Small teams that build field robots for inspection, farm trials and student projects lose weeks making something that drives outdoors. They need a bare tracked drive chassis: two driven tracks, steered by the difference in their speeds, with a place for a battery, controllers and payload. The builder adds 12 V motors and all electrics. The chassis works in rain, mud and grit, crosses kerbs, and is lifted in and out of a car by hand. A team must be able to change a motor in the field with hand tools, leaving the track on.

The builder's motors are fixed. They are brushed, 63.5 mm in diameter, with 5,310 rpm free and 2.43 N m stalled. Each has a 19.05 mm pilot, two No. 10 screws on a 50.8 mm circle and a shaft 35.6 mm long, with a 14-tooth pinion of 20 diametral pitch and 14.5° pressure angle. One or two go on each side.

| Target | Value |
|---|---|
| Yearly volume | 200 |
| Length, width | at most 850 mm, 760 mm |
| Height, at any adjustment | at most 350 mm |
| Mass without motors | at most 16 kg |
| Load carried, battery included | 20 kg |
| Clear bay for battery and controllers | at least 200 × 400 mm |
| Clear height under the load deck | at least 70 mm |
| Kerb to climb, driving forward | 125 mm |
| Free speed | 1.0 to 1.5 m/s |
| Jammed track | two stalled motors on that side, no damage |
| Knock under the front of one track | 500 N upward |
| Lift by one hand on the frame | 250 N |
| Cost of parts and labour | at most €900 |

**Design reasoning**

**1. What the kerb and the jam ask for**

Three cases set the sizes.
- Climbing: allow 40 kg with motors on a 35° slope. The pull is 40 × 9.81 × sin 35° = 225 N.
- Jam: two stalled motors give 4.86 N m on one side, multiplied by all the gearing.
- Knock: 500 N upward at the front of one track.

**2. A sloping run of track in front**

The track should meet a kerb on a slope, not on a vertical face. A round front pulley that meets a 125 mm edge at 35° needs a radius of 125 / (1 − cos 35°) = 690 mm, which is out of the question. So each track has three ground pulleys over 460 mm and a fourth on a raised arm, 260 mm long at 35°. The straight slope reaches edges 161 mm high.

The arm also tensions the track. It hinges on the front axle, and a turnbuckle holds it. Lengthening the turnbuckle lowers the arm and tightens the track. A fixed nose would need a separate sliding axle for this.

The middle pulley sits 3.2 mm lower than its neighbours, so the base pivots easily when it steers. The price is a slight rocking.

**3. Two plates round each track**

Carrying the pulleys from one plate would save a plate. But a jammed track pulls 2.25 kN (decision 5), 55.5 mm from that plate. That is 125 N m on a 9.5 mm bolt, or 1,470 MPa. So each axle spans two plates, 85.7 mm apart.

The plates are 4.76 mm 6061-T6. All four weigh about 3 kg; in steel of that thickness they would weigh about 9 kg and take the base past 16 kg. They are laser-cut flat, and only the bearing seats are bored.

The arm's bars are staggered, one outboard of each plate. Their gap is therefore also 85.7 mm, and one standoff length serves body and arm. Each bar swings on a brass bush 5.16 mm long, which leaves 0.2 mm a face.

**4. A bought timing belt as the track**

The track is an endless H-section belt, 50.8 mm wide with 131 teeth and a rough rubber facing. A V rib inside it runs in a groove in the pulleys. Flanges would guide it too, but they trap stones.

Eight pulleys a base make 16 identical halves, or 3,200 a year. That pays for one injection mould in PA6-GF30 and serves the cost aim. The halves screw together, and their meeting lips form the groove's floor.

Each pulley runs on two sealed bearings over a fixed 3/8 inch bolt. Metal tubes and spacers fill the bolt from plate to plate. The nut's 20 N m gives 20 / (0.2 × 0.0095) = 10.5 kN of clamp, so no thread bears in a hole.

**5. Getting from 5,310 rpm to walking pace**

Two 14:50 spur stages give 12.76:1. Driving the pulley directly, that makes 1.76 m/s, which is too fast. It would also put the motors down in the mud. A size 35 chain from 15 to 22 teeth solves both, with a total of 18.7:1. Free speed is 284 rpm × 0.254 m = 72 m/min, or 1.2 m/s.

| Point, each side | One motor stalled | Two motors stalled |
|---|---|---|
| Output shaft | 31 N m | 62 N m |
| Rear pulley | 45 N m | 91 N m |
| Track pull at 40.4 mm radius | 1.12 kN | 2.25 kN |

One motor a side gives ten times the climbing pull at stall. In the double stall:
- Chain: 62 / 0.0229 = 2.7 kN, about a third of its 7.8 kN minimum strength.
- Output shaft, 12.7 mm hexagon: 62,000 / (0.188 × 12.7³) = 161 MPa in shear. The chain also bends it with 2.7 × 20.9 × 69.6 / 90.5 = 43 N m, or 204 MPa. Together that is √(204² + 3 × 161²) = 346 MPa; tempered 42CrMo4 yields at 650 MPa or more.
- Second-stage teeth, of the same steel: 2.0 kN at the pinion, or by the Lewis formula 2,000 / (10.5 × 1.25 × 0.35) = 435 MPa at the root.
- Three 5 mm dowels between sprocket and pulley: 91 / (3 × 0.0238) = 1.27 kN each, or 65 MPa in shear.

The rear pulley's inner bearing sits in the sprocket's spacer, in the plane of the chain, so the chain's pull does not tilt the pulley.

The first-stage gear is bought, to match the builder's pinion. The second stage is hobbed in module 1.25. The gears sit on hexagon shafts and need no keys. Shafts and cut gears are 42CrMo4.

**6. A gearbox that comes off without the chain**

The housing is a moulded PA6-GF30 cup, closed by the inner plate. The motor screws are reached from inside it, so it must come off to change a motor. The chain covers a screw head on the outboard side. The four screws are therefore tight in tapped holes and act as studs. Four nuts free the housing from inboard. The two lower studs fit reamed holes and locate it.

Rain and grit must stay out of the grease. A gasket would move the housing away from the gears, so a non-setting jointing compound seals it to the plate, and the motors and covers to their seats. It stays tacky, so the housing can go back on in the field. The bearings with round bores have rubber seals. With one motor a side, the other seat would leave a 19 mm hole. A flat cover therefore closes the front seat on each side, and comes off for a second motor.

**7. Joining the modules**

Three 6063-T6 rails cross the base. The front one passes through the inner plates to the outer ones. The tray, a flat 3 mm 5052 sheet, hangs under them, so the rails fence the load and the sheet needs no bent edges. The front bay is 224 × 470 mm and lies ahead of the motors.

Two top bars tie the gearbox towers and serve as handles. They use the standoffs' extrusion, which saves a die. A 250 N lift in mid-span gives 250 × 470 / 4 = 29.4 N m. On a section modulus of about 145 mm³ that is 200 MPa with free ends, against a yield of 276.

**8. The knock and the jam, followed to the frame**

The 500 N acts 213 mm ahead of the hinge, and the turnbuckle 76 mm from it. The turnbuckle takes 500 × 213 / 76 = 1.4 kN in compression. The taut track adds its own push to this.

A double stall in reverse asks for more. The track is then tight on both sides of the tip pulley and its net pull passes 100 mm from the hinge, so the turnbuckle takes 2.25 × 100 / 76 = 3.0 kN. As bare thread over its whole 173 mm, 1/4 inch would buckle at about 1.8 kN and 5/16 inch at about 4.9 kN. It is therefore 5/16 inch, in a barrel only 13.5 mm across flats, which clears the arm's standoff by about 3 mm.

Its body pin bends at 3.0 × 32.9 × 52.8 / 85.7 = 60.8 N m, or about 720 MPa. The rear axle sees an estimated 53 N m, or 625 MPa, and its nut's clamp adds 147 MPa. A grade 5 bolt yields at 634 MPa. The axle bolts, which also serve as the turnbuckle's pins, are therefore grade 8, with a yield of 896 MPa.

The pin then yields at 3.7 kN. The knock leaves 2.3 kN of that for the track's own push. This would take 2.3 × 76 / 100 = 1.7 kN in the track, more than one stalled motor pulls.

**Making**
- Laser-cut: side plates, arm bars, motor covers, tray. The tray is powder coated.
- Extruded and sawn: standoffs, top bars, rails.
- Moulded: pulley halves and housings, with bearing seats bored afterwards.
- Turned: spacers, bushes, shafts. Sprockets are also milled.
- Bought: tracks, chains, turnbuckles, bearings, collars, first-stage gears, fasteners, jointing compound.
- Cables: none. The motors stand on the fixed frame, so the builder's leads cross no moving joint.

**Assembly and service**
1. Build the pulleys, pressing the last bearing on until it meets the tube.
2. Screw the motor cover to each housing. Fit bearings, studs, shafts, gears and housing to each inner plate, with compound under the cover and the housing, then the sprocket, collar and standoffs.
3. Join the inner plates with the cross rails and top bars, push the front rail through, and fix the tray.
4. Lay each outer plate and outer arm bar down with their bolts upright. Stack pulleys and spacers on them, lay the track round, and close the arm.
5. Push the module on to its tower, tighten it, and close the chain.
6. Lengthen the turnbuckle until the track is taut, and lock it.

**Check against the brief**

| Target | Verdict |
|---|---|
| Volume | met: the moulds have 3,200 pulley halves and 400 housings a year to make, and the rest is bought, or cut, sawn, turned or hobbed in batches |
| Length, width | met: 776 mm with the arm lowest; 684 mm over bolt heads |
| Height | met: 244 mm in use, 313 mm with the arm fully raised |
| Mass | 14.3 kg estimated; to be weighed |
| 20 kg load | met: 46 MPa in the tray on a 180 mm wide strip, where 5052-H32 yields at about 160 MPa |
| Clear bay | met: 224 mm by 457 mm between screw heads |
| Under the deck | met at 82 mm under the bolt ends; missed in the 13 mm beside each plate, where nuts and screw heads hang to 33 mm. The pulleys set the nuts' height, and the plates themselves reach down to 26 mm: can the buyer accept these two strips? |
| 125 mm kerb | geometry met at 161 mm; grip and balance to be tested |
| Free speed | met: 1.2 m/s, without losses |
| Jammed track | to be tested with two motors: by calculation the worst bolt, the rear axle, reaches 625 + 147 = 772 of 896 MPa and the turnbuckle 3.0 of 4.9 kN; a bearing is over its static rating, though within what is allowed at a standstill, see below; the track's maker has to state whether the belt and its teeth stand 2.25 kN |
| Knock | met by calculation: 1.4 kN and the track's own push, against 3.7 kN at which the pin yields |
| Lift | met by calculation, 200 MPa |
| Motor change | met if the pinion slides off its shaft, as it is too large for the pilot hole: four nuts, the pinion, then the motor's two screws; track and chain stay on. The buyer has to say how the pinion is held; if it is pressed on, a hand puller that fits must be found |
| Cost | not costed; served by one pulley mould, a shared extrusion, flat plates and a stock gear. Quotes are needed before release, also for the housing's mould, which makes only 400 a year |

Weak spots, of which the second and third need a change:
- In a double-stall jam the rear axle's inner bearing sees about 3.2 kN, somewhat over its static rating. The bearing stands still in a jam, where handbooks allow about twice the static rating. A rating of 3.2 / 2 = 1.6 kN is then enough, so it can stay if it still runs smoothly after the jam test. Until that test is passed, builders with two motors a side must limit the current.
- The chain has no guard and no tensioner, and runs about 11 mm above flat ground, or 8 mm when the base rocks back on to its rear pulleys. It can draw in a hand, so a fixed guard must enclose it and its sprockets; the room below it has to be worked out.
- The gearbox is not sealed at the output shaft. The hexagon bearing there has metal shields, which let in water and fine grit. The shaft's other bearing, in the outer plate, is the same and stands in the mud. A sealed bearing with this bore, or a seal in front of each, has to be found. In a double stall the one in the inner plate also takes most of the chain's 2.7 kN and the gear's 2.1 kN, so its load has to be worked out and compared with its static rating. How well the other joints keep water out has to be tested.
- The plates stand 10 mm behind the track, so the base does not climb in reverse.

The model below still has the open chain and the shielded hexagon bearings. It can't be released until all of these are changed and the buyer has accepted the strips under the deck.

design.py (build123d, millimetres) builds the pieces and their assembly, and ends with product, the parts list, where each made piece names the folder of its shop programs. Its other words: bodies: what moves as one, the first standing still; joins: how the copies of a body hold; joints: a tree, each at 0 in the pose drawn; loops: pins that close a linkage; couples: gears, screws, belts and cables; rolls: how it runs on the floor; order: each copy with the way it comes from, and how far; show: about six seconds of the product at work; along: threaded on before the wire is fixed; part_of: the larger machine; carries: the load of its use; yearly: how many are made in a year; spec: the ratings, loads, sizes and flows of such a product; tolerances: datums, sizes and fits that matter, by piece. Part 1 of 2:

FILE: design.py
"""Outdoor tracked drive base: two track modules, two gearboxes and a tray. Motors and electrics are the builder's."""
import functools
import math

from build123d import *


# Places in the side view are (rearward, upward) from the arm's hinge.
# Places across are measured outward from the inboard face of a module's inner plate.
SIDES = {"left": -1, "right": 1}
BASE = (Align.CENTER, Align.CENTER, Align.MIN)
HANGING = (Align.CENTER, Align.CENTER, Align.MAX)

# Frame
INNER_WIDTH = 469.9
PLATE_T = 4.76
GAP = 85.7
OUTER_IN = PLATE_T + GAP
OUTER_OUT = OUTER_IN + PLATE_T
HINGE_PLAY = 0.2  # at each face of an arm bar, whose sheet may come thick
ARM_IN, ARM_OUT = PLATE_T + HINGE_PLAY, OUTER_OUT + HINGE_PLAY + PLATE_T
WHEELBASE = 460
DROP = 3.2  # the middle pulley lies lower, so that the base turns easily
HINGE, MIDDLE, REAR = (0, 0), (WHEELBASE / 2, -DROP), (WHEELBASE, 0)
PLATE_BOTTOM, PLATE_TOP, EAR_TOP, TOWER_TOP = -22.2, 82, 132, 181
PLATE_END = 515
NOSE_TOP, NOSE_SLOPE, NOSE_R = 47, 48.5, 20
STEP_FOOT, EAR_FRONT, EAR_REAR, TOWER_FRONT, TOWER_REAR = 339, 349, 478, 361, 477
EAR_KNEE, EAR_HEEL, TOWER_KNEE = (499, 84), 0, 68
STEP_R, HEEL_R, CORNER_R = 10, 10, 3
GRID, UPPER_ROW, LOWER_ROW = 25.4, 66.7, -9.5
BODY_PIN = (2 * GRID, UPPER_ROW)
STANDOFFS = [(7 * GRID, UPPER_ROW), (10 * GRID, UPPER_ROW), (MIDDLE[0] - 2 * GRID, LOWER_ROW), (MIDDLE[0] + 2 * GRID, LOWER_ROW)]
SPARE_HOLES = [(k * GRID, UPPER_ROW) for k in (3, 8, 9)] + [(33, 38.1), (78, LOWER_ROW), (354, 97)]
INNER_SPARE_HOLES = [(2 * GRID, LOWER_ROW), (499, 93)]
OUTER_SPARE_HOLES = [(484, 100)]
NOSE_HOLE, NOSE_HOLE_D = (16, 0), 7
HOLE_NO10, HOLE_QUARTER, HOLE_AXLE = 5.1, 6.6, 9.8  # clearance for No. 10, 1/4 inch and 3/8 inch

# Extrusions and tray
PORT_D = 5.6  # core for a 1/4-20 thread-forming screw
FLUTED_AF, FLUTED_OD, FLUTE_R, FLUTE_DEPTH = 12.7, 14.2, 2.6, 1.4
RAIL, RAIL_WALL, RAIL_R, RAIL_PORTS = 25.4, 1.6, 1.5, 15.9
RAIL_FLUTE_R, RAIL_FLUTE_DEPTH, RAIL_FLUTE_AT = 4, 1.5, 6.5
RAIL_CHANNEL = 7.2  # between the two webs that take the tray screws' load
RAIL_HEIGHT = 59
FRONT_RAIL, CROSS_RAILS = (105, RAIL_HEIGHT), [(354.5, RAIL_HEIGHT), (497.5, RAIL_HEIGHT)]
FRONT_RAIL_L = INNER_WIDTH + 2 * OUTER_IN
WINDOW_PLAY = 0.6
TRAY_T, TRAY_FRONT, TRAY_W = 3, 90, INNER_WIDTH - 1
TRAY_REAR = CROSS_RAILS[1][0] + RAIL / 2
TRAY_TOP = RAIL_HEIGHT - RAIL / 2
TRAY_HOLES, TRAY_HOLE_D = [(x, y) for x in (278, 434) for y in (-125, 125)], 5.1
TRAY_BOLTS, TRAY_FIXING_D = [-192, -162, 162, 192], 5.5
TRAY_RIVETS, RIVET_HOLE = [-192, 0, 192], 4.9

# Track: H section timing belt with a K6 guide rib and a rough rubber facing
TRACK_PITCH, TRACK_TEETH, TRACK_W = 12.7, 131, 50.8
TRACK_L = TRACK_PITCH * TRACK_TEETH
TRACK_LAND, TRACK_BACK = 0.69, 1.3  # inside and outside the pitch line
TRACK_TOOTH_H, TRACK_TOOTH_TIP, TRACK_TOOTH_ROOT = 2.29, 4.4, 6.1  # ISO 5296, section H
GUIDE_ROOT, GUIDE_TIP, GUIDE_H = 6, 3.2, 4
TREAD_BASE, TREAD_TOP = 2.6, 5  # outside the pitch line
TREAD_ROWS, TREAD_LANES, TREAD_GROOVE = 236, 12, 1.2
SPLICE_BEHIND_TIP, SPLICE_SLANT, SPLICE_W = 60, 30, 1
PULLEY_TEETH = 20
PITCH_R = PULLEY_TEETH * TRACK_PITCH / (2 * math.pi)
AXLE_Z = PITCH_R + TREAD_TOP + DROP

# Arm: it stands at the angle at which the track is taut
ARM_L, ARM_W = 260.35, 50.8
ARM_STATIONS = [54 + 2 * GRID * k for k in range(5)]
ARM_ROW, ARM_PIN_ROW = 18.3, 15.9
ARM_WINDOWS = [(12, 47.6), (60.4, 98.4), (111.2, 149.2), (162, 192.5), (213, 248)]
WINDOW_H, WINDOW_R, ARM_EYE_R = 22.2, 2.5, 18.5
TOP_RUN = TRACK_L - PULLEY_TEETH * TRACK_PITCH - ARM_L - 2 * math.hypot(*MIDDLE)
ARM_ANGLE = math.degrees(math.acos((TOP_RUN**2 - WHEELBASE**2 - ARM_L**2) / (2 * WHEELBASE * ARM_L)))
ARM_STANDOFFS = [(-ARM_STATIONS[1], ARM_ROW), (-ARM_STATIONS[3], ARM_ROW), (-ARM_STATIONS[3], -ARM_ROW)]
ARM_SPARE_HOLES = [(-ARM_STATIONS[k], ARM_ROW) for k in (0, 4)] + [(-ARM_STATIONS[k], -ARM_ROW) for k in (0, 1, 2, 4)]
ARM_PIN_HOLE = (-ARM_STATIONS[2], ARM_PIN_ROW)
HINGE_HOLE = 14

# Ball bearings: bore, outside, width, and the flange's diameter
B1614 = (9.525, 28.575, 9.525)
R6 = (9.525, 22.225, 7.14)
FR6 = (*R6, 24.6)
FR8_HEX = (12.75, 28.575, 7.94, 31.1)
BEARING_FLANGE_T, BALL_ROW = 1.57, 3
METAL_PRESS, PLASTIC_PRESS, LEAD_IN = 0.02, 0.09, 0.3
N7_PRESS = 0.017  # the middle of an N7 seat, for an outer ring that turns under its load

# Pulley half: its mating face is z = 0
PULLEY_H, RIM_H = 28.6, 26.5
PULLEY_SPAN = 58.8  # over its two bearings
BEARING_IN = PULLEY_SPAN / 2 - B1614[2]
FLOOR_PLAY = 0.5  # the tube holds the bearings off their floors, also in long or damp mouldings, so that the nut's pull passes by the balls
PULLEY_R = PITCH_R - TRACK_LAND
GROOVE_DEPTH, GROOVE_FLOOR, GROOVE_MOUTH = 2.6, 4.6, 6.6
RIM_R, RIM_LIP_R, RIM_FOOT, RIM_EDGE = 34, 35.4, 1.7, 3.3  # the halves' lips meet as the floor of the guide's groove, and shut out dirt
WEB_TOP, WEB_T, FACE_R = 23, 2.5, 34.5
PULLEY_HUB_R = 16.9
PULLEY_BORE = 17  # keeps the tube in line for the bolt
PULLEY_SEAT, POCKET_FLOOR = B1614[1] - PLASTIC_PRESS, BEARING_IN - FLOOR_PLAY
BOLT_CIRCLE = 47.6  # 1.875 inch hub pattern
SCREW_ANGLES, PILOT_ANGLES = (30, 150, 270), (90, 210, 330)
DOWEL_ANGLES, DOWEL_D, DOWEL_L = (0, 120, 240), 5, 24  # ISO 2338: they carry the sprocket's torque into the rear pulley
DOWEL_DEPTH, DOWEL_CORE_D, DOWEL_CORE_DEPTH = 14, 4.5, 15  # moulded small, and reamed with the bearing's seat
SCREW_BOSS_D, PILOT_BOSS_D, PILOT_D = 10.6, 9.7, 3.7
SPIGOTS, SPIGOT_H, SPIGOT_PLAY = (8, 7.4, 7.4), 6, 0.15  # one is larger, so that the halves join only with their teeth in line
RIB_T, RIB_FOOT, FACE_RIB_H, BLEND = 1.6, 3.5, 2.5, 0.8
FINE_DRAFT, DRAFT = 0.5, 1

# Axle and pin stacks: an axle is a column of metal from plate to plate, which its nut clamps
AXLE_D, AXLE_L, AXLE_THREAD, AXLE_AF, AXLE_HEAD, AXLE_PITCH = 9.525, 107.95, 25.4, 14.29, 5.95, 25.4 / 16
HINGE_BOLT_L = 114.3
THIN_WASHER, EYE_WASHER = (15.9, 9.9, 0.8), (20.6, 10.3, 1.6)  # AN960-616L and SAE 3/8 inch
SPACER_BORE, SPACER_D, SPACER_EDGE = 9.8, 16, 0.3
WHITE_D, WHITE_L, SLEEVE_L = 22, PLATE_T + HINGE_PLAY, 47.2
BUSH_D, BUSH_L = HINGE_HOLE - 0.07, PLATE_T + 2 * HINGE_PLAY
TRACK_MID = OUTER_IN - THIN_WASHER[2] - PULLEY_SPAN / 2
PULLEY_IN = TRACK_MID - PULLEY_SPAN / 2
BRASS_L = PULLEY_IN - PLATE_T - BUSH_L
COLLAR_W, ROUND_COLLAR_D, HEX_COLLAR_D = 9.5, 22.2, 28.6

# Turnbuckle, 5/16-18, eye and eye
EYE_BORE, EYE_WIRE, EYE_REACH, EYE_THREAD = 9.8, 7.94, 66, 52
BARREL_L, BARREL_AF, BARREL_NUT, BARREL_BORE = 108, 13.5, 12.7, 8.5
ROD_D, ROD_PITCH = 7.94, 25.4 / 18
JAM_AF, JAM_H = 12.7, 4.76
EYE_ROOM = EYE_WIRE + 0.1
EYE_MID = OUTER_IN - SLEEVE_L - EYE_WASHER[2] - EYE_ROOM / 2
TURNS = (-11, 0.45)  # from the end of the eyes' threads to past a taut track

# Chain, ANSI 35
CHAIN_PITCH, CHAIN_LINKS = 9.525, 42
CHAIN_BUSH, CHAIN_INNER_W, CHAIN_PLATE_T, CHAIN_PLATE_H, CHAIN_WAIST = 5.08, 4.78, 1.27, 8.8, 6.6
CHAIN_PIN, CHAIN_PIN_L = 3.58, 12
DRIVE_TEETH = 15
DRIVEN_TEETH = 22
SPROCKET_T, SPROCKET_BEVEL, SEAT_R = 4, 1, 2.65
SPROCKET_SPACER_T, SPROCKET_SPACER_D, SPROCKET_SPACER_BORE, SPROCKET_PILOT, SPROCKET_PILOT_H = 6.35, 56, 22, 36, 6
SPACER_SPIGOT_H, PILOT_PLAY, DOWEL_PLAY = 7.5, 0.04, 0.02  # the spigot fills the rear pulley's inner seat
SPACER_SEAT, SPACER_FLOOR = B1614[1] - N7_PRESS, 3.6  # the rear pulley's inner bearing lies in the spacer, in the plane of the chain
DRIVE_BEARING_IN = PULLEY_H + SPACER_FLOOR
CHAIN_MID = TRACK_MID - PULLEY_H - SPROCKET_SPACER_T - SPROCKET_T / 2
SPROCKET_HUB_D, SPROCKET_NECK_D, SPROCKET_NOSE_D, SPROCKET_NECK, SPROCKET_NOSE = 34, 25, 18, 5, 1
SPROCKET_FROM = FR8_HEX[2] - BEARING_FLANGE_T
COLLAR_FROM = CHAIN_MID + SPROCKET_T / 2 + SPROCKET_NECK

# Gearbox: heights are measured inboard from the inner plate
GEARBOX_X = 419
MOTOR_MODULE, MOTOR_PRESSURE_ANGLE = 25.4 / 20, 14.5  # first stage: 20 diametral pitch, as a CIM motor's stock 14-tooth pinion
MODULE = 1.25  # second stage: the nearest hob to 20 diametral pitch
PRESSURE_ANGLE, BACKLASH, SHIFT = 20, 0.08, 0.3
PINION_TEETH, WHEEL_TEETH = 14, 50
CENTRES = MODULE * (PINION_TEETH + WHEEL_TEETH) / 2 + 0.05
MOTOR_CENTRES = MOTOR_MODULE * (PINION_TEETH + WHEEL_TEETH) / 2 + 0.08
SMALL_HEX, LARGE_HEX, HEX_PLAY = 9.525, 12.7, 0.1
GEAR_PLAY = 0.2  # at each end of a stack of gears
GEARS_FROM = BEARING_FLANGE_T + GEAR_PLAY
PINION_FACE, CLUSTER_FACE, OUTPUT_FACE, GEAR_HUB_H = 12.5, 9.5, 10.5, 1
SMALL_HUB_D, LARGE_HUB_D = 14, 19
# Teeth, shift, face, hub, number of hubs, hexagon bore
CLUSTER_GEAR = (WHEEL_TEETH, 0, CLUSTER_FACE, SMALL_HUB_D, 2, SMALL_HEX)
CLUSTER_PINION = (PINION_TEETH, SHIFT, PINION_FACE, SMALL_HUB_D, 1, SMALL_HEX)
OUTPUT_GEAR = (WHEEL_TEETH, -SHIFT, OUTPUT_FACE, LARGE_HUB_D, 2, LARGE_HEX)
CLUSTER_GEAR_FROM = GEARS_FROM + GEAR_HUB_H + PINION_FACE
GEARS_TO = CLUSTER_GEAR_FROM + CLUSTER_FACE + 2 * GEAR_HUB_H
CLIP_FROM = GEARS_FROM + OUTPUT_FACE + 2 * GEAR_HUB_H
CLIP_SHAFT, CLIP_GROOVE, CLIP_SLOT, CLIP_T = 12, 11.5, 1.1, 1  # DIN 471
JOURNAL_D, SHAFT_EDGE = 9.52, 0.5  # for R6 bearings
BEARING_FROM = GEARS_TO + GEAR_PLAY
BEARING_TO = BEARING_FROM + R6[2]
SHAFT_END = OUTER_IN - BEARING_FLANGE_T + FR8_HEX[2]
WALL, FLANGE_T, FLANGE_R, EAR_R = 2.5, 4, 40, 8
SEAT_H = 36.3  # clears the shaft of a CIM motor, 35.6 long
CASE_R, CUP_H, CROWN_H = 36.7, 17.5, SEAT_H + 1.3
CROWN_W, CASE_BLEND, CASE_SEAT = 47, 2, R6[1] - PLASTIC_PRESS
SHAFTS = [(0, 0), (CENTRES, 0)]
WING = [(-14.5, 13), (-6, 37), (4, 55.5), (53, 55.5), (60, 50)]  # (up, across) from the output shaft
# The screws stand fast in the plate as studs: the housing comes off by its nuts alone, and a socket passes its walls.
CASE_SCREWS = [(up, way * across) for up, across in ((-22, 38.1), (69, 33)) for way in (-1, 1)]
LOCATING_HOLE = 4.9  # reamed with the bearing seats: the two lower studs locate the housing
CASE_BOSS_D, CASE_BOSS_H, BEARING_BOSS_R, BEARING_WINDOW = 11, 7, 13.6, 17.5
MOTOR_ACROSS, MOTOR_R, MOTOR_PILOT, MOTOR_BOLTS, MOTOR_CLOCK = 38.1, 32.2, 19.2, 50.8, 18  # face of a 2.5 inch CIM motor
MOTOR_UP = CENTRES - math.sqrt(MOTOR_CENTRES**2 - MOTOR_ACROSS**2)
COVER_L, COVER_W = 62, 28  # closes the front motor seat until a second motor takes it
FIN_T, FIN_PITCH, FINS, FIN_R = 4.4, 12.4, 4, 31
TOP_BAR_SPAN, TOP_BAR_HEIGHT = 101.6, 172

# Small screws
QUARTER_D, QUARTER_PITCH = 6.35, 25.4 / 20
FORMING_L, FORMING_AF, FORMING_HEAD, FORMING_WASHER = 19.05, 9.525, 6.1, (12.7, 1.3)
NO10_D, NO10_COARSE, NO10_FINE = 4.83, 25.4 / 24, 25.4 / 32
PULLEY_SCREW_L, SPROCKET_SCREW_L, PAN_D, PAN_H = 31.75, 25.4, 9.3, 3.4
CASE_SCREW_L, TRAY_SCREW_L, CAP_D, CAP_KEY = 19.05, 38.1, 7.92, 3.97
AXLE_NUT, NO10_NUT = (AXLE_D, AXLE_AF, 7.1), (NO10_D, 9.525, 6)  # thread, across flats, height
RIVET_D, RIVET_HEAD, RIVET_CROWN, RIVET_BULB, RIVET_MANDREL = 4.8, 10.1, 2, 7, 2.95

# Bought units of several pieces
TRACK = "timing belt 655H200 track, 131 teeth, with guide rib and rough top"
TURNBUCKLE = "turnbuckle 5/16-18, eye and eye, aluminium barrel"


def polar(r, angle, about=(0, 0)):
    return about[0] + r * math.cos(math.radians(angle)), about[1] + r * math.sin(math.radians(angle))


def bearing_of(a, b):
    """The direction from a to b, in degrees."""
    return math.degrees(math.atan2(b[1] - a[1], b[0] - a[0]))


def on_arm(point):
    return polar(math.hypot(*point), bearing_of(HINGE, point) - ARM_ANGLE)


def sprocket_r(teeth):
    return CHAIN_PITCH / 2 / math.sin(math.pi / teeth)


def sprocket_tip_r(teeth):
    return round(CHAIN_PITCH / 2 * (0.5 + 1 / math.tan(math.pi / teeth)), 1)


def gear_tip_r(teeth, shift, module=MODULE):
    return module * (teeth / 2 + 1 + shift)


def chain_centres():
    """The distance between the sprockets at which the chain closes, and the angle between its runs and that line."""
    step, lean = sprocket_r(DRIVEN_TEETH) - sprocket_r(DRIVE_TEETH), 0
    for _ in range(8):
        wrapped = DRIVE_TEETH * (0.5 - lean / math.pi) + DRIVEN_TEETH * (0.5 + lean / math.pi)
        centres = (CHAIN_LINKS - wrapped) * CHAIN_PITCH / 2 / math.cos(lean)
        lean = math.asin(step / centres)
    return centres, math.degrees(lean)


TIP, ARM_PIN = on_arm((-ARM_L, 0)), on_arm(ARM_PIN_HOLE)
CHAIN_CENTRES, CHAIN_LEAN = chain_centres()
OUTPUT = (GEARBOX_X, math.sqrt(CHAIN_CENTRES**2 - (WHEELBASE - GEARBOX_X) ** 2))
CLUSTER = (GEARBOX_X, OUTPUT[1] + CENTRES)
CASE_HOLES = [(GEARBOX_X + across, OUTPUT[1] + up) for up, across in CASE_SCREWS]
TOP_BARS = [(GEARBOX_X + way * TOP_BAR_SPAN / 2, TOP_BAR_HEIGHT) for way in (-1, 1)]
PULLEYS = {"front": HINGE, "middle": MIDDLE, "rear": REAR, "tip": TIP}
SCREW_HOLES, PILOT_HOLES, DOWEL_HOLES = ([polar(BOLT_CIRCLE / 2, angle) for angle in angles] for angles in (SCREW_ANGLES, PILOT_ANGLES, DOWEL_ANGLES))
MOTORS = [(MOTOR_UP, way * MOTOR_ACROSS) for way in (-1, 1)]
MOTOR_HOLES = [polar(MOTOR_BOLTS / 2, math.copysign(MOTOR_CLOCK, motor[1]) + half_turn, motor) for motor in MOTORS for half_turn in (0, 180)]
COVER_SEAT = (GEARBOX_X - MOTOR_ACROSS, OUTPUT[1] + MOTOR_UP)
COVER_HOLES = [(GEARBOX_X + across, OUTPUT[1] + up) for up, across in MOTOR_HOLES[:2]]


def ports(rail):
    return [(rail[0] + way * RAIL_PORTS / 2, rail[1]) for way in (-1, 1)]


@functools.cache
def track_legs():
    """For each pulley: its centre, where along the track its wrap begins, the wrap's first and last direction, and the run that follows."""
    centres, legs, along = list(PULLEYS.values()), [], 0
    for before, centre, after in zip(centres[-1:] + centres, centres, centres[1:] + centres):
        first = bearing_of(before, centre) - 90
        last = first + (bearing_of(centre, after) - 90 - first) % 360
        legs.append((centre, along, first, last, math.dist(centre, after)))
        along += math.radians(last - first) * PITCH_R + math.dist(centre, after)
    return legs


def track_point(along, out):
    """The point that lies so far along the pitch line, and so far outside it."""
    along %= TRACK_L
    centre, start, first, last, _ = [leg for leg in track_legs() if leg[1] <= along][-1]
    angle = first + math.degrees((along - start) / PITCH_R)
    return polar(math.radians(max(angle - last, 0)) * PITCH_R, last + 90, polar(PITCH_R + out, min(angle, last), centre))


def track_loop(out):
    """The smooth loop that lies so far outside the pitch line."""
    with BuildLine(mode=Mode.PRIVATE) as loop:
        for centre, _, first, last, run in track_legs():
            CenterArc(centre, PITCH_R + out, first, last - first)
            leaves = polar(PITCH_R + out, last, centre)
            Line(leaves, polar(run, last + 90, leaves))
    return loop.wire()


def pulley_turn(name, near=0):
    """The angle at which a pulley's grooves take the track's teeth."""
    _, start, first, _, _ = track_legs()[list(PULLEYS).index(name)]
    step = 360 / PULLEY_TEETH
    turn = first - math.degrees(start / PITCH_R) + step / 2
    return turn + step * round((near - turn) / step)


def chain_pins():
    """The chain's pins, from the start of its wrap on the drive sprocket."""
    line, run = bearing_of(OUTPUT, REAR), CHAIN_CENTRES * math.cos(math.radians(CHAIN_LEAN)) / CHAIN_PITCH
    wraps = [(OUTPUT, DRIVE_TEETH, line + 90 + CHAIN_LEAN, 180 - 2 * CHAIN_LEAN), (REAR, DRIVEN_TEETH, line - 90 - CHAIN_LEAN, 180 + 2 * CHAIN_LEAN)]
    pins, start = [], 0
    for centre, teeth, first, wrap in wraps:
        wrapped = wrap * teeth / 360
        while len(pins) < min(start + wrapped + run, CHAIN_LINKS):
            along = len(pins) - start
            seat = polar(sprocket_r(teeth), first + min(along, wrapped) * 360 / teeth, centre)
            pins.append(polar(max(along - wrapped, 0) * CHAIN_PITCH, first + wrap + 90, seat))
        start += wrapped + run
    return pins


def sprocket_turn(centre, teeth):
    """The angle at which a sprocket's gaps take the chain."""
    seated = [pin for pin in chain_pins() if abs(math.dist(pin, centre) - sprocket_r(teeth)) < 1e-6]
    return bearing_of(centre, seated[0])


def hexagon(across_flats, mode=Mode.ADD):
    return RegularPolygon(across_flats / 2, 6, major_radius=False, mode=mode)


def corners_at(sketch, points):
    return [v for v in sketch.vertices() if any(math.dist((v.X, v.Y), p) < 0.01 for p in points)]


def rise(height, draft):
    return height * math.tan(math.radians(draft))


def cone(radius, bottom, top, draft, mode=Mode.ADD):
    """A drafted round that has this radius at its bottom; a negative draft widens upward."""
    with Locations((0, 0, bottom)):
        Cone(radius, radius - rise(top - bottom, draft), top - bottom, align=BASE, mode=mode)


def lead_ins(bore, bottom, top):
    """Countersinks both mouths of a bore along z."""
    with Locations(Plane.XY.offset(bottom), Plane(origin=(0, 0, top), z_dir=(0, 0, -1))):
        Cone(bore / 2 + LEAD_IN, bore / 2 - LEAD_IN, 2 * LEAD_IN, align=BASE, mode=Mode.SUBTRACT)


# ---------------------------------------------------------------- Frame

def side_plate_outline(top, front, rear, knees):
    nose = (NOSE_TOP - (PLATE_TOP - PLATE_BOTTOM) / math.tan(math.radians(NOSE_SLOPE)), PLATE_BOTTOM)
    heel, step = (PLATE_END, PLATE_BOTTOM), (STEP_FOOT, PLATE_TOP)
    corners = [(rear, top), (front, top), (NOSE_TOP, PLATE_TOP)]
    with BuildSketch(mode=Mode.PRIVATE) as outline:
        Polygon(nose, heel, *knees, corners[0], corners[1], step, corners[2], align=None)
        fillet(corners_at(outline, [nose]), NOSE_R)
        fillet(corners_at(outline, [heel]), HEEL_R)
        fillet(corners_at(outline, [step, *knees]), STEP_R)
        fillet(corners_at(outline, corners), CORNER_R)
    return outline.sketch


def side_plate_holes():
    return {HOLE_AXLE: [HINGE, MIDDLE, REAR, BODY_PIN], HOLE_QUARTER: list(STANDOFFS), HOLE_NO10: list(SPARE_HOLES), FR8_HEX[1] - METAL_PRESS: [OUTPUT]}


def inner_plate_holes():
    holes = side_plate_holes()
    holes[HOLE_QUARTER] += TOP_BARS + ports(CROSS_RAILS[0]) + ports(CROSS_RAILS[1])
    holes[HOLE_NO10] += INNER_SPARE_HOLES
    return holes | {FR6[1] - METAL_PRESS: [CLUSTER], NOSE_HOLE_D: [NOSE_HOLE], NO10_D: CASE_HOLES}


def outer_plate_holes():
    holes = side_plate_holes()
    holes[HOLE_QUARTER] += ports(FRONT_RAIL)
    holes[HOLE_NO10] += OUTER_SPARE_HOLES + CASE_HOLES[:2]
    return holes


def seat_edges(plate):
    """The mouths of the bearing seats, and of the holes for axles, pins and bushes."""
    return plate.edges().filter_by(GeomType.CIRCLE).filter_by(lambda e: e.is_closed and e.radius > AXLE_D / 2)


def make_inner_plate():
    outline = side_plate_outline(TOWER_TOP, TOWER_FRONT, TOWER_REAR, [(PLATE_END, TOWER_KNEE)])
    with BuildPart() as plate:
        with BuildSketch():
            add(outline)
            with Locations(FRONT_RAIL):
                RectangleRounded(RAIL + WINDOW_PLAY, RAIL + WINDOW_PLAY, RAIL_R, mode=Mode.SUBTRACT)
        extrude(amount=PLATE_T)
        for d, places in inner_plate_holes().items():
            with Locations(*places):
                Hole(d / 2)
        chamfer(seat_edges(plate), LEAD_IN)
    return plate.part


def make_outer_plate():
    outline = side_plate_outline(EAR_TOP, EAR_FRONT, EAR_REAR, [(PLATE_END, EAR_HEEL), EAR_KNEE])
    with BuildPart() as plate:
        extrude(outline, amount=PLATE_T)
        for d, places in outer_plate_holes().items():
            with Locations(*places):
                Hole(d / 2)
        chamfer(seat_edges(plate), LEAD_IN)
    return plate.part


def arm_bar_holes():
    return {HINGE_HOLE: [HINGE], HOLE_AXLE: [(-ARM_L, 0), ARM_PIN_HOLE], HOLE_QUARTER: ARM_STANDOFFS, HOLE_NO10: ARM_SPARE_HOLES}


def make_arm_bar():
    with BuildPart() as bar:
        with BuildSketch():
            SlotCenterPoint((-ARM_L / 2, 0), HINGE, ARM_W)
        extrude(amount=PLATE_T)
        with BuildSketch() as windows:
            for near, far in ARM_WINDOWS:
                with Locations((-(near + far) / 2, 0)):
                    Rectangle(far - near, WINDOW_H)
            with Locations(HINGE, (-ARM_L, 0)):
                Circle(ARM_EYE_R, mode=Mode.SUBTRACT)
            fillet(windows.vertices().filter_by(lambda v: abs(v.Y) > 1), WINDOW_R)
        extrude(amount=PLATE_T, mode=Mode.SUBTRACT)
        for d, places in arm_bar_holes().items():
            with Locations(*places):
                Hole(d / 2)
        chamfer(seat_edges(bar), LEAD_IN)
    return bar.part


def fluted_section():
    with BuildSketch(mode=Mode.PRIVATE) as section:
        hexagon(FLUTED_AF)
        Circle(FLUTED_OD / 2, mode=Mode.INTERSECT)
        with PolarLocations(FLUTED_AF / 2 + FLUTE_R - FLUTE_DEPTH, 6, 30):
            Circle(FLUTE_R, mode=Mode.SUBTRACT)
        Circle(PORT_D / 2, mode=Mode.SUBTRACT)
    return section.sketch


def make_standoff():
    with BuildPart() as standoff:
        extrude(fluted_section(), amount=GAP)
    return standoff.part


def make_top_bar():
    with BuildPart() as bar:
        extrude(fluted_section(), amount=INNER_WIDTH / 2, both=True)
    return bar.part


def rail_section():
    flutes = GridLocations(RAIL + 2 * (RAIL_FLUTE_R - RAIL_FLUTE_DEPTH), 2 * RAIL_FLUTE_AT, 2, 2).locations
    with BuildSketch(mode=Mode.PRIVATE) as hollow:
        Rectangle(RAIL - 2 * (RAIL_WALL + RAIL_FLUTE_DEPTH), RAIL - 2 * RAIL_WALL)
        with Locations(*ports((0, 0))):
            Circle(PORT_D / 2 + RAIL_WALL - 0.1, mode=Mode.SUBTRACT)
        with GridLocations(RAIL_CHANNEL + RAIL_WALL, 0, 2, 1):
            Rectangle(RAIL_WALL, RAIL, mode=Mode.SUBTRACT)
        fillet(hollow.vertices().filter_by(lambda v: abs(v.Y) > 1), RAIL_R / 2)
    with BuildSketch(mode=Mode.PRIVATE) as section:
        RectangleRounded(RAIL, RAIL, RAIL_R)
        with Locations(*flutes):
            Circle(RAIL_FLUTE_R, mode=Mode.SUBTRACT)
        add(hollow.sketch, mode=Mode.SUBTRACT)
        with Locations(*ports((0, 0))):
            Circle(PORT_D / 2, mode=Mode.SUBTRACT)
    return section.sketch


def make_front_rail():
    with BuildPart() as rail:
        extrude(rail_section(), amount=FRONT_RAIL_L / 2, both=True)
        with Locations(*[Plane.XZ.offset(RAIL / 2) * Pos(0, z) for z in TRAY_BOLTS]):
            Hole(HOLE_NO10 / 2, RAIL)
    return rail.part


def make_cross_rail():
    with BuildPart() as rail:
        extrude(rail_section(), amount=INNER_WIDTH / 2, both=True)
        with Locations(*[Plane.XZ.offset(RAIL / 2) * Pos(0, z) for z in TRAY_RIVETS]):
            Hole(RIVET_HOLE / 2, 2 * RAIL_WALL)
    return rail.part


def make_tray():
    with BuildPart() as tray:
        with BuildSketch():
            with Locations(((TRAY_FRONT + TRAY_REAR) / 2, 0)):
                RectangleRounded(TRAY_REAR - TRAY_FRONT, TRAY_W, CORNER_R)
        extrude(amount=TRAY_T)
        with Locations(*TRAY_HOLES):
            Hole(TRAY_HOLE_D / 2)
        with Locations(*[(FRONT_RAIL[0], y) for y in TRAY_BOLTS], *[(x, y) for x, _ in CROSS_RAILS for y in TRAY_RIVETS]):
            Hole(TRAY_FIXING_D / 2)
    return tray.part


# ---------------------------------------------------------------- Running gear

def pulley_teeth():
    """The toothed outline at the mating face; a tooth lies on +x."""
    with BuildSketch(mode=Mode.PRIVATE) as teeth:
        Circle(PULLEY_R)
        with PolarLocations(PULLEY_R, PULLEY_TEETH, 180 / PULLEY_TEETH):
            Polygon((-GROOVE_DEPTH, -GROOVE_FLOOR / 2), (0, -GROOVE_MOUTH / 2), (0, GROOVE_MOUTH / 2), (-GROOVE_DEPTH, GROOVE_FLOOR / 2), align=None, mode=Mode.SUBTRACT)
    return teeth.sketch


def make_pulley_half():
    web_middle, web_under, hub_under = WEB_TOP - WEB_T / 2, WEB_TOP - WEB_T, POCKET_FLOOR - WEB_T
    dowel_floor = PULLEY_H - DOWEL_CORE_DEPTH
    with BuildPart() as half:
        extrude(pulley_teeth(), amount=RIM_H, taper=FINE_DRAFT)
        with BuildSketch(Plane.XZ):  # half of the guide's groove
            Polygon((RIM_LIP_R, 0), (PULLEY_R + 1, 0), (PULLEY_R + 1, RIM_EDGE), (PULLEY_R, RIM_EDGE), (RIM_LIP_R + rise(RIM_FOOT, 3 * DRAFT), RIM_FOOT), align=None)
        revolve(axis=Axis.Z, mode=Mode.SUBTRACT)
        with BuildSketch(Plane.XZ) as room:
            Polygon((0, 0), (RIM_R, 0), (RIM_R - rise(web_under, FINE_DRAFT), web_under),
                    (PULLEY_HUB_R + rise(web_under - hub_under, DRAFT), web_under), (PULLEY_HUB_R, hub_under), (0, hub_under), align=None)
            fillet(room.vertices().group_by(Axis.Y)[-1], BLEND)
        revolve(axis=Axis.Z, mode=Mode.SUBTRACT)
        with BuildSketch(Plane.XZ) as sunk_face:
            Polygon((0, WEB_TOP), (FACE_R, WEB_TOP), (FACE_R + rise(RIM_H - WEB_TOP, 3 * DRAFT), RIM_H), (0, RIM_H), align=None)
            fillet(corners_at(sunk_face, [(FACE_R, WEB_TOP)]), BLEND)
        revolve(axis=Axis.Z, mode=Mode.SUBTRACT)
        cone(PULLEY_HUB_R, WEB_TOP, PULLEY_H, DRAFT)
        with BuildSketch(Plane.XY.offset(RIB_FOOT)):  # ribs through the bosses
            with PolarLocations((PULLEY_BORE / 2 + RIM_R) / 2 + 1, 6, SCREW_ANGLES[0]):
                Rectangle(RIM_R - PULLEY_BORE / 2 - 1, RIB_T)
        extrude(amount=hub_under + 0.5 - RIB_FOOT, taper=-FINE_DRAFT)
        with BuildSketch(Plane.XY.offset(hub_under + 0.5)):
            with PolarLocations((PULLEY_HUB_R + RIM_R) / 2, 6, SCREW_ANGLES[0]):
                Rectangle(RIM_R - PULLEY_HUB_R + 1, RIB_T + 2 * rise(hub_under + 0.5 - RIB_FOOT, FINE_DRAFT))
        extrude(amount=web_under - hub_under, taper=-FINE_DRAFT)
        with BuildSketch(Plane.XY.offset(WEB_TOP)):  # ribs on the face
            with PolarLocations((PULLEY_HUB_R + FACE_R) / 2, 6):
                Rectangle(FACE_R - PULLEY_HUB_R + 1.5, RIB_T + 0.4)
        extrude(amount=FACE_RIB_H, taper=3 * DRAFT)
        with Locations(*SCREW_HOLES):
            cone(SCREW_BOSS_D / 2, 0, web_under + 0.5, -FINE_DRAFT)
        with Locations(*PILOT_HOLES):
            cone(PILOT_BOSS_D / 2, 0, web_under + 0.5, -FINE_DRAFT)
            cone(PILOT_BOSS_D / 2, WEB_TOP, PULLEY_H, 3 * DRAFT)
        with Locations(*DOWEL_HOLES):
            cone(PILOT_BOSS_D / 2, dowel_floor - WEB_T, web_under + 0.5, -FINE_DRAFT)
            cone(PILOT_BOSS_D / 2, WEB_TOP, PULLEY_H, DRAFT)
            cone(DOWEL_CORE_D / 2, dowel_floor, PULLEY_H, -FINE_DRAFT, Mode.SUBTRACT)
            with Locations((0, 0, PULLEY_H)):
                Hole(DOWEL_D / 2, DOWEL_DEPTH)
            cone(DOWEL_D / 2, PULLEY_H - LEAD_IN, PULLEY_H, -45, Mode.SUBTRACT)
        for (x, y), spigot in zip(PILOT_HOLES, SPIGOTS):  # each spigot, and the socket that its mate enters
            with Locations((x, y)):
                cone(spigot / 2 - rise(SPIGOT_H, DRAFT), -SPIGOT_H, 0, -DRAFT)
            with Locations((x, -y)):
                cone((spigot + SPIGOT_PLAY) / 2, 0, SPIGOT_H + 0.3, DRAFT, Mode.SUBTRACT)
        with Locations(*PILOT_HOLES):
            cone(PILOT_D / 2 + rise(web_middle + SPIGOT_H, FINE_DRAFT), -SPIGOT_H, web_middle, FINE_DRAFT, Mode.SUBTRACT)
            cone(PILOT_D / 2, web_middle, PULLEY_H, -FINE_DRAFT, Mode.SUBTRACT)
        with Locations(*SCREW_HOLES):
            cone(HOLE_NO10 / 2 + rise(web_middle, FINE_DRAFT), 0, web_middle, FINE_DRAFT, Mode.SUBTRACT)
            cone(HOLE_NO10 / 2, web_middle, WEB_TOP, -FINE_DRAFT, Mode.SUBTRACT)
        with BuildSketch(Plane.XZ):  # seat of a 1614 bearing, with its lead-in
            seat = PULLEY_SEAT / 2
            Polygon((0, hub_under), (PULLEY_BORE / 2, hub_under), (PULLEY_BORE / 2, POCKET_FLOOR), (seat, POCKET_FLOOR), (seat, PULLEY_H - 0.5), (seat + 0.5, PULLEY_H), (0, PULLEY_H), align=None)
        revolve(axis=Axis.Z, mode=Mode.SUBTRACT)
    return half.part


def spacer(outside, length):
    with BuildPart() as tube:
        Cylinder(outside / 2, length, align=BASE)
        chamfer(tube.edges().filter_by(GeomType.CIRCLE), SPACER_EDGE)
        Hole(SPACER_BORE / 2)
        lead_ins(SPACER_BORE, 0, length)
    return tube.part


def make_axle_spacer():
    return spacer(SPACER_D, PULLEY_IN - PLATE_T)


def make_distance_tube():
    return spacer(SPACER_D, 2 * BEARING_IN)  # between a pulley's inner rings


def make_drive_spacer():
    return spacer(SPACER_D, TRACK_MID - DRIVE_BEARING_IN - B1614[2] - PLATE_T)


def make_drive_tube():
    return spacer(SPACER_D, BEARING_IN + DRIVE_BEARING_IN)


def make_brass_spacer():
    return spacer(SPACER_D, BRASS_L)


def make_hinge_bush():
    return spacer(BUSH_D, BUSH_L)  # an arm bar swings on it; a third one fills the tip's stack


def make_arm_spacer():
    return spacer(WHITE_D, WHITE_L)


def make_pin_sleeve():
    return spacer(SPACER_D, SLEEVE_L)


# ---------------------------------------------------------------- Chain drive

def sprocket_gap(teeth):
    """One gap, on +x: where its flank leaves the tips' circle, a point on the flank, where flank and seat meet, and the seat's floor."""
    centre, flank, half = (sprocket_r(teeth), 0), 0.12 * CHAIN_BUSH * (teeth + 2), 70 - 45 / teeth
    meet, about = polar(SEAT_R, 180 - half, centre), polar(SEAT_R + flank, 180 - half, centre)
    far, tip_r = math.hypot(*about), sprocket_tip_r(teeth) + 0.5
    tip = polar(tip_r, bearing_of((0, 0), about) - math.degrees(math.acos((far**2 + tip_r**2 - flank**2) / (2 * far * tip_r))))
    return tip, polar(flank, (bearing_of(about, meet) + bearing_of(about, tip)) / 2, about), meet, (centre[0] - SEAT_R, 0)


def sprocket_gaps(teeth):
    tip, on, meet, floor = sprocket_gap(teeth)
    with BuildSketch(mode=Mode.PRIVATE) as gap:
        with BuildLine():
            ThreePointArc(tip, on, meet)
            ThreePointArc(meet, floor, (meet[0], -meet[1]))
            ThreePointArc((meet[0], -meet[1]), (on[0], -on[1]), (tip[0], -tip[1]))
            Line((tip[0], -tip[1]), tip)
        make_face()
    with BuildSketch(mode=Mode.PRIVATE) as gaps:
        with PolarLocations(0, teeth):
            add(gap.sketch)
    return gaps.sketch


def sprocket_rim(teeth):
    """Half the section of the toothed disc, from its lower face to its upper; the tips are bevelled at 30 degrees."""
    tip = sprocket_tip_r(teeth)
    root = tip - SPROCKET_BEVEL / math.tan(math.radians(30))
    return [(root, -SPROCKET_T / 2), (tip, SPROCKET_BEVEL - SPROCKET_T / 2), (tip, SPROCKET_T / 2 - SPROCKET_BEVEL), (root, SPROCKET_T / 2)]


def drive_sprocket_profile():
    foot, top, hub, neck = SPROCKET_FROM - CHAIN_MID, COLLAR_FROM - CHAIN_MID, SPROCKET_HUB_D / 2, SPROCKET_NECK_D / 2
    return [(SPROCKET_NOSE_D / 2, foot), (SPROCKET_NOSE_D / 2 + SPROCKET_NOSE, foot + SPROCKET_NOSE), (hub - SHAFT_EDGE, foot + SPROCKET_NOSE), (hub, foot + SPROCKET_NOSE + SHAFT_EDGE),
            (hub, -SPROCKET_T / 2), *sprocket_rim(DRIVE_TEETH), (neck, SPROCKET_T / 2), (neck, top - SHAFT_EDGE), (neck - SHAFT_EDGE, top)]


def revolved(profile):
    """Adds the solid of revolution whose outside is this list of (radius, z)."""
    with BuildSketch(Plane.XZ, mode=Mode.PRIVATE) as section:
        Polygon((0, profile[0][1]), *profile, (0, profile[-1][1]), align=None)
    revolve(section.sketch, axis=Axis.Z)


def hexagon_bore(across_flats):
    with BuildSketch(mode=Mode.PRIVATE) as bore:
        hexagon(across_flats)
    extrude(bore.sketch, amount=GAP, both=True, mode=Mode.SUBTRACT)


def make_drive_sprocket():
    with BuildPart() as sprocket:
        revolved(drive_sprocket_profile())
        extrude(sprocket_gaps(DRIVE_TEETH), amount=SPROCKET_T / 2, both=True, mode=Mode.SUBTRACT)
        hexagon_bore(LARGE_HEX + HEX_PLAY)
        lead_ins(LARGE_HEX, SPROCKET_FROM - CHAIN_MID, COLLAR_FROM - CHAIN_MID)
    return sprocket.part


def make_pulley_sprocket():
    with BuildPart() as sprocket:
        revolved(sprocket_rim(DRIVEN_TEETH))
        extrude(sprocket_gaps(DRIVEN_TEETH), amount=SPROCKET_T / 2, both=True, mode=Mode.SUBTRACT)
        Hole(SPROCKET_PILOT / 2)
        with Locations(*PILOT_HOLES):
            Hole(HOLE_NO10 / 2)
        with Locations(*DOWEL_HOLES):
            Hole((DOWEL_D + DOWEL_PLAY) / 2)
    return sprocket.part


def sprocket_spacer_profile():
    """Spigot, flange and the sprocket's pilot; the pulley's face is z = 0."""
    spigot, rim, pilot, top = (PULLEY_SEAT - PILOT_PLAY) / 2, SPROCKET_SPACER_D / 2, (SPROCKET_PILOT - PILOT_PLAY) / 2, SPROCKET_SPACER_T + SPROCKET_PILOT_H
    return [(spigot - SHAFT_EDGE, -SPACER_SPIGOT_H), (spigot, SHAFT_EDGE - SPACER_SPIGOT_H), (spigot, 0), (rim - SPACER_EDGE, 0), (rim, SPACER_EDGE),
            (rim, SPROCKET_SPACER_T - SPACER_EDGE), (rim - SPACER_EDGE, SPROCKET_SPACER_T), (pilot, SPROCKET_SPACER_T), (pilot, top - SHAFT_EDGE), (pilot - SHAFT_EDGE, top)]


def make_sprocket_spacer():
    top = SPROCKET_SPACER_T + SPROCKET_PILOT_H
    with BuildPart() as ring:
        revolved(sprocket_spacer_profile())
        Hole(SPROCKET_SPACER_BORE / 2)
        with Locations((0, 0, SPACER_FLOOR)):  # seat of a 1614 bearing
            Cylinder(SPACER_SEAT / 2, B1614[2], align=BASE, mode=Mode.SUBTRACT)
        cone(SPACER_SEAT / 2, top - LEAD_IN, top, -45, Mode.SUBTRACT)
        with Locations(*PILOT_HOLES):
            Hole(HOLE_NO10 / 2)
        with Locations(*DOWEL_HOLES):
            Hole((DOWEL_D - METAL_PRESS) / 2)
    return ring.part


# ---------------------------------------------------------------- Gearbox

def gear_outline(teeth, shift, module, pressure_angle):
    """Involute teeth, one of them on +x."""
    pitch, pressure = module * teeth / 2, math.radians(pressure_angle)
    base, tip, root = pitch * math.cos(pressure), gear_tip_r(teeth, shift, module), pitch - module * (1.25 - shift)
    involute = lambda r: math.tan(math.acos(min(base / r, 1))) - math.acos(min(base / r, 1))
    thick = module * (math.pi / 2 + 2 * shift * math.tan(pressure)) - BACKLASH
    half = lambda r: math.degrees(thick / (2 * pitch) + involute(pitch) - involute(r))
    radii, step = [root, (root + tip) / 2, tip], 360 / teeth
    if base > root:
        radii = [base, (base + tip) / 2, tip]
    with BuildSketch(mode=Mode.PRIVATE) as outline:
        with BuildLine():
            for k in range(teeth):
                for way in (-1, 1):
                    ThreePointArc(*[polar(r, k * step + way * half(r)) for r in radii])
                    if base > root:
                        Line(polar(root, k * step + way * half(base)), polar(base, k * step + way * half(base)))
                CenterArc((0, 0), tip, k * step - half(tip), 2 * half(tip))
                CenterArc((0, 0), root, k * step + half(root), step - 2 * half(root))
        make_face()
    return outline.sketch


def gear(teeth, shift, face, hub_d, hubs, bore, module=MODULE, pressure_angle=PRESSURE_ANGLE):
    outline = gear_outline(teeth, shift, module, pressure_angle)
    with BuildPart() as wheel:
        with BuildSketch(Plane.XY.offset(GEAR_HUB_H)):
            add(outline)
        extrude(amount=face)
        Cylinder(hub_d / 2, face + hubs * GEAR_HUB_H, align=BASE)
        hexagon_bore(bore + HEX_PLAY)
        lead_ins(bore, 0, face + hubs * GEAR_HUB_H)
    return wheel.part


def make_cluster_gear():
    return gear(*CLUSTER_GEAR, MOTOR_MODULE, MOTOR_PRESSURE_ANGLE)


def make_cluster_pinion():
    return gear(*CLUSTER_PINION)


def make_output_gear():
    return gear(*OUTPUT_GEAR)


def journal_profile():
    return [(JOURNAL_D / 2, GEARS_TO), (JOURNAL_D / 2, BEARING_TO - SHAFT_EDGE), (JOURNAL_D / 2 - SHAFT_EDGE, BEARING_TO)]


def cluster_shaft_profile():
    foot, corner = BEARING_FLANGE_T - FR6[2], SMALL_HEX * 0.6
    return [(JOURNAL_D / 2 - SHAFT_EDGE, foot), (JOURNAL_D / 2, foot + SHAFT_EDGE), (JOURNAL_D / 2, GEARS_FROM), (corner, GEARS_FROM), (corner, GEARS_TO), *journal_profile()]


def output_shaft_profile():
    corner, groove, neck = LARGE_HEX * 0.6, CLIP_GROOVE / 2, CLIP_SHAFT / 2
    return [(neck, -SHAFT_END), (corner, corner - neck - SHAFT_END), (corner, CLIP_FROM), (groove, CLIP_FROM), (groove, CLIP_FROM + CLIP_SLOT), (neck, CLIP_FROM + CLIP_SLOT), (neck, GEARS_TO), *journal_profile()]


def hexagon_shaft(across_flats, profile):
    with BuildPart() as shaft:
        revolved(profile)
        with BuildSketch(Plane.XY.offset(profile[0][1])):
            hexagon(across_flats)
        extrude(amount=profile[-1][1] - profile[0][1], mode=Mode.INTERSECT)
    return shaft.part


def make_cluster_shaft():
    return hexagon_shaft(SMALL_HEX, cluster_shaft_profile())


def make_output_shaft():
    return hexagon_shaft(LARGE_HEX, output_shaft_profile())


def housing_chamber(inset, height):
    """The deep chamber over the cluster gear and the motors' pinions; +x is up, and the output shaft is the origin."""
    blend = BLEND if inset else CASE_BLEND
    with BuildPart(mode=Mode.PRIVATE) as drum:
        with Locations((CENTRES, 0)):
            cone(CASE_R - inset, 0, height, DRAFT)
        fillet(drum.edges().group_by(Axis.Z)[-1], blend)
    with BuildPart(mode=Mode.PRIVATE) as chamber:
        with BuildSketch():
            Polygon(*[(up, -across) for up, across in WING], *WING[::-1], align=None)
            with Locations((CENTRES, 0)):
                Rectangle(CASE_R + 0.3, CROWN_W, align=(Align.MIN, Align.CENTER))
            if inset:
                offset(amount=-inset, kind=Kind.INTERSECTION)
        extrude(amount=height, taper=DRAFT)
        fillet(chamber.edges().filter_by(lambda edge: edge.center().Z > 1), blend)
        add(drum.part)
    return chamber.part


def housing_outside():
    with BuildPart(mode=Mode.PRIVATE) as outside:
        add(housing_chamber(0, CROWN_H))
        with Locations(*MOTORS):
            cone(MOTOR_R, SEAT_H, CROWN_H, -10 * DRAFT, Mode.SUBTRACT)
        cone(CASE_R, 0, CUP_H, DRAFT)
        with BuildSketch() as flange:
            top, across = CENTRES + CASE_R + 0.6, CASE_SCREWS[-1][1] + EAR_R
            with Locations((0, 0)):
                Rectangle(top, 2 * across, align=(Align.MIN, Align.CENTER))
            fillet(flange.vertices().group_by(Axis.X)[-1], EAR_R)
            Circle(FLANGE_R)
            for ear in CASE_SCREWS[:2]:
                SlotCenterPoint((ear[0] / 2, ear[1] * 0.9), ear, 2 * EAR_R)
        extrude(amount=FLANGE_T, taper=DRAFT)
        with Locations(*CASE_SCREWS):
            cone(CASE_BOSS_D / 2 + 1, 0, CASE_BOSS_H, DRAFT)
        with BuildSketch():
            for k in range(FINS):
                up = FIN_PITCH * (k - (FINS - 1) / 2)
                root, tip = WING[2][1] - WALL + 0.5, MOTOR_ACROSS + math.sqrt(FIN_R**2 - up**2)
                with Locations(*[(MOTOR_UP + up, way * (root + tip) / 2) for way in (-1, 1)]):
                    Rectangle(FIN_T, tip - root)
        extrude(amount=SEAT_H, taper=FINE_DRAFT)
    return outside.part


def make_gearbox_housing():
    ceiling = SEAT_H - WALL
    with BuildPart() as housing:
        add(housing_outside())
        add(housing_chamber(WALL, ceiling), mode=Mode.SUBTRACT)
        cone(CASE_R - WALL, 0, CUP_H - WALL, DRAFT, Mode.SUBTRACT)
        with Locations(*SHAFTS):
            cone(BEARING_BOSS_R, BEARING_FROM, ceiling + 1, -DRAFT)
        with Locations(*[(*shaft, BEARING_FROM) for shaft in SHAFTS]):
            seat = CASE_SEAT / 2
            Cylinder(seat, R6[2], align=BASE, mode=Mode.SUBTRACT)  # R6 bearing
            Cone(seat + 0.5, seat, 0.5, align=BASE, mode=Mode.SUBTRACT)
            Hole(BEARING_WINDOW / 2)
        with Locations(*MOTORS):
            Hole(MOTOR_PILOT / 2)
        with Locations(*MOTOR_HOLES, *CASE_SCREWS[2:]):
            Hole(HOLE_NO10 / 2)
        with Locations(*CASE_SCREWS[:2]):
            Hole(LOCATING_HOLE / 2)
    return housing.part


def make_motor_cover():
    with BuildPart() as cover:
        with BuildSketch():
            SlotOverall(COVER_L, COVER_W)
        extrude(amount=PLATE_T)
        with GridLocations(MOTOR_BOLTS, 0, 2, 1):
            Hole(HOLE_NO10 / 2)
    return cover.part


# ---------------------------------------------------------------- Bought parts

def make_track_belt():
    tooth = [(-TRACK_TOOTH_ROOT / 2, 0), (-TRACK_TOOTH_TIP / 2, TRACK_TOOTH_H), (TRACK_TOOTH_TIP / 2, TRACK_TOOTH_H), (TRACK_TOOTH_ROOT / 2, 0), (TRACK_PITCH / 2, 0)]
    inside = Wire.make_polygon([track_point(k * TRACK_PITCH + along, -TRACK_LAND - deep) for k in range(TRACK_TEETH) for along, deep in tooth])
    guide = [(0, -GUIDE_ROOT / 2), (-TRACK_LAND, -GUIDE_ROOT / 2), (-TRACK_LAND - GUIDE_H, -GUIDE_TIP / 2), (-TRACK_LAND - GUIDE_H, GUIDE_TIP / 2), (-TRACK_LAND, GUIDE_ROOT / 2), (0, GUIDE_ROOT / 2)]
    rib = Face(Wire.make_polygon([(*track_point(0, out), z) for out, z in guide]))
    with BuildPart() as belt:
        extrude(Face(track_loop(TRACK_BACK), [inside]), amount=TRACK_W / 2, both=True)
        sweep(rib, track_loop(0))
    return belt.part


def make_track_tread():
    row, lane = TRACK_L / TREAD_ROWS, (TRACK_W + TREAD_GROOVE) / TREAD_LANES
    knob = [(0, TREAD_BASE + 0.2), (0.36 * row, TREAD_TOP), (0.64 * row, TREAD_TOP)]
    knobs = Face(Wire.make_polygon([track_point(k * row + along, out) for k in range(TREAD_ROWS) for along, out in knob]), [track_loop(TRACK_BACK + 0.5)])
    with BuildPart() as tread:
        extrude(Face(track_loop(TREAD_BASE), [track_loop(TRACK_BACK)]), amount=TRACK_W / 2, both=True)
        extrude([Pos(0, 0, k * lane - TRACK_W / 2) * knobs for k in range(TREAD_LANES)], amount=lane - TREAD_GROOVE, dir=(0, 0, 1), clean=False)
        _, tip_wrap, outward, _, _ = track_legs()[-1]
        with BuildSketch(Plane(track_point(tip_wrap - SPLICE_BEHIND_TIP, TRACK_BACK + 0.3), x_dir=(0, 0, 1), z_dir=polar(1, outward))):
            Rectangle(2 * TRACK_W, SPLICE_W, rotation=-SPLICE_SLANT)
        extrude(amount=TREAD_TOP, mode=Mode.SUBTRACT, clean=False)
    return tread.part

def chain_link(inner_width, pin_d, pin_l, bore=0):
    with BuildPart() as link:
        with BuildSketch(Plane.XY.offset(inner_width / 2), Plane.XY.offset(-inner_width / 2 - CHAIN_PLATE_T)):
            SlotCenterToCenter(CHAIN_PITCH, CHAIN_PLATE_H)
            with GridLocations(0, CHAIN_WAIST + CHAIN_PITCH, 1, 2):
                Circle(CHAIN_PITCH / 2, mode=Mode.SUBTRACT)
        extrude(amount=CHAIN_PLATE_T)
        with GridLocations(CHAIN_PITCH, 0, 2, 1):
            Cylinder(pin_d / 2, pin_l)
            if bore:
                Hole(bore / 2)
    return link.part.solid()


def make_chain():
    links = [chain_link(CHAIN_INNER_W, CHAIN_BUSH, CHAIN_INNER_W, CHAIN_PIN + 0.1), chain_link(CHAIN_INNER_W + 2 * CHAIN_PLATE_T + 0.2, CHAIN_PIN, CHAIN_PIN_L)]
    pins = chain_pins()
    places = [Location((Vector(a) + Vector(b)) / 2, (0, 0, bearing_of(a, b))) for a, b in zip(pins, pins[1:] + pins[:1])]
    return Part(Compound([links[k % 2].moved(place) for k, place in enumerate(places)]).wrapped)


def race_d(bearing):
    return bearing[0] + (4.8 if bearing != FR8_HEX else 5.5)


def inner_ring(bearing):
    with BuildPart() as ring:
        Cylinder(race_d(bearing) / 2, bearing[2], align=BASE)
        with Locations((0, 0, bearing[2] / 2)):
            Cylinder(race_d(bearing) / 2 + BALL_ROW / 2, BALL_ROW)  # the row of balls
        if bearing == FR8_HEX:
            hexagon_bore(bearing[0])
        else:
            Hole(bearing[0] / 2)
    return ring.part


def outer_ring(bearing):
    """With its shields or seals, which lie a little below its faces; a flange is at z = 0."""
    _, outside, width, *flange = bearing
    with BuildPart() as ring:
        Cylinder(outside / 2, width, align=BASE)
        chamfer(ring.edges().filter_by(GeomType.CIRCLE), 0.3)
        if flange:
            Cylinder(flange[0] / 2, BEARING_FLANGE_T, align=BASE)
        with Locations((0, 0, 0), (0, 0, width)):
            Cylinder(outside / 2 - 2, 0.8, mode=Mode.SUBTRACT)
        Hole(race_d(bearing) / 2 + 0.03)
        with Locations((0, 0, width / 2)):
            Cylinder(race_d(bearing) / 2 + BALL_ROW / 2 + 0.03, BALL_ROW + 0.04, mode=Mode.SUBTRACT)
    return ring.part


def hexagon_head(across_flats, bottom, top):
    corner = across_flats * 0.58
    with BuildPart(mode=Mode.PRIVATE) as head:
        revolved([(corner, bottom), (corner, top - 0.05 * across_flats), (across_flats * 0.49, top)])
        with BuildSketch(Plane.XY.offset(bottom)):
            hexagon(across_flats)
        extrude(amount=top - bottom, mode=Mode.INTERSECT)
    return head.part


def shank(d, length):
    revolved([(d * 0.4, -length), (d / 2, d * 0.1 - length), (d / 2, 0)])


def hexagon_bolt(length):
    with BuildPart() as bolt:
        shank(AXLE_D, length)
        add(hexagon_head(AXLE_AF, 0, AXLE_HEAD))
    return bolt.part


def lock_nut(thread, across_flats, height):
    with BuildPart() as nut:
        add(hexagon_head(across_flats, 0, 0.68 * height))
        revolved([(0.47 * across_flats, 0), (0.47 * across_flats, height - 0.7), (0.47 * across_flats - 0.7, height)])
        Hole(thread / 2)
    return nut.part


def make_jam_nut():
    with BuildPart() as nut:
        add(hexagon_head(JAM_AF, 0, JAM_H))
        Hole(ROD_D / 2)
    return nut.part


def make_dowel():
    with BuildPart() as pin:
        Cylinder(DOWEL_D / 2, DOWEL_L, align=BASE)
        chamfer(pin.edges().filter_by(GeomType.CIRCLE), DOWEL_D / 10)
    return pin.part


def make_forming_screw():
    with BuildPart() as screw:
        shank(QUARTER_D, FORMING_L)
        Cylinder(FORMING_WASHER[0] / 2, FORMING_WASHER[1], align=BASE)
        add(hexagon_head(FORMING_AF, FORMING_WASHER[1], FORMING_HEAD))
        with Locations((0, 0, FORMING_HEAD)):
            Cylinder(0.36 * FORMING_AF, 0.6, align=HANGING, mode=Mode.SUBTRACT)
    return screw.part


def pan_screw(length):
    with BuildPart() as screw:
        shank(NO10_D, length)
        Cylinder(PAN_D / 2, PAN_H, align=BASE)
        fillet(screw.edges().group_by(Axis.Z)[-1], PAN_H / 2)
        with BuildSketch(Plane.XY.offset(PAN_H)):
            Rectangle(5, 1.2)
            Rectangle(1.2, 5)
        extrude(amount=-2.4, mode=Mode.SUBTRACT)
    return screw.part


def cap_screw(length):
    with BuildPart() as screw:
        shank(NO10_D, length)
        revolved([(CAP_D / 2, 0), (CAP_D / 2, NO10_D - 0.4), (CAP_D / 2 - 0.4, NO10_D)])
        with BuildSketch(Plane.XY.offset(NO10_D)):
            hexagon(CAP_KEY)
        extrude(amount=-2.6, mode=Mode.SUBTRACT)
    return screw.part


def washer(outside, bore, thickness):
    with BuildPart() as ring:
        Cylinder(outside / 2, thickness, align=BASE)
        Hole(bore / 2)
    return ring.part
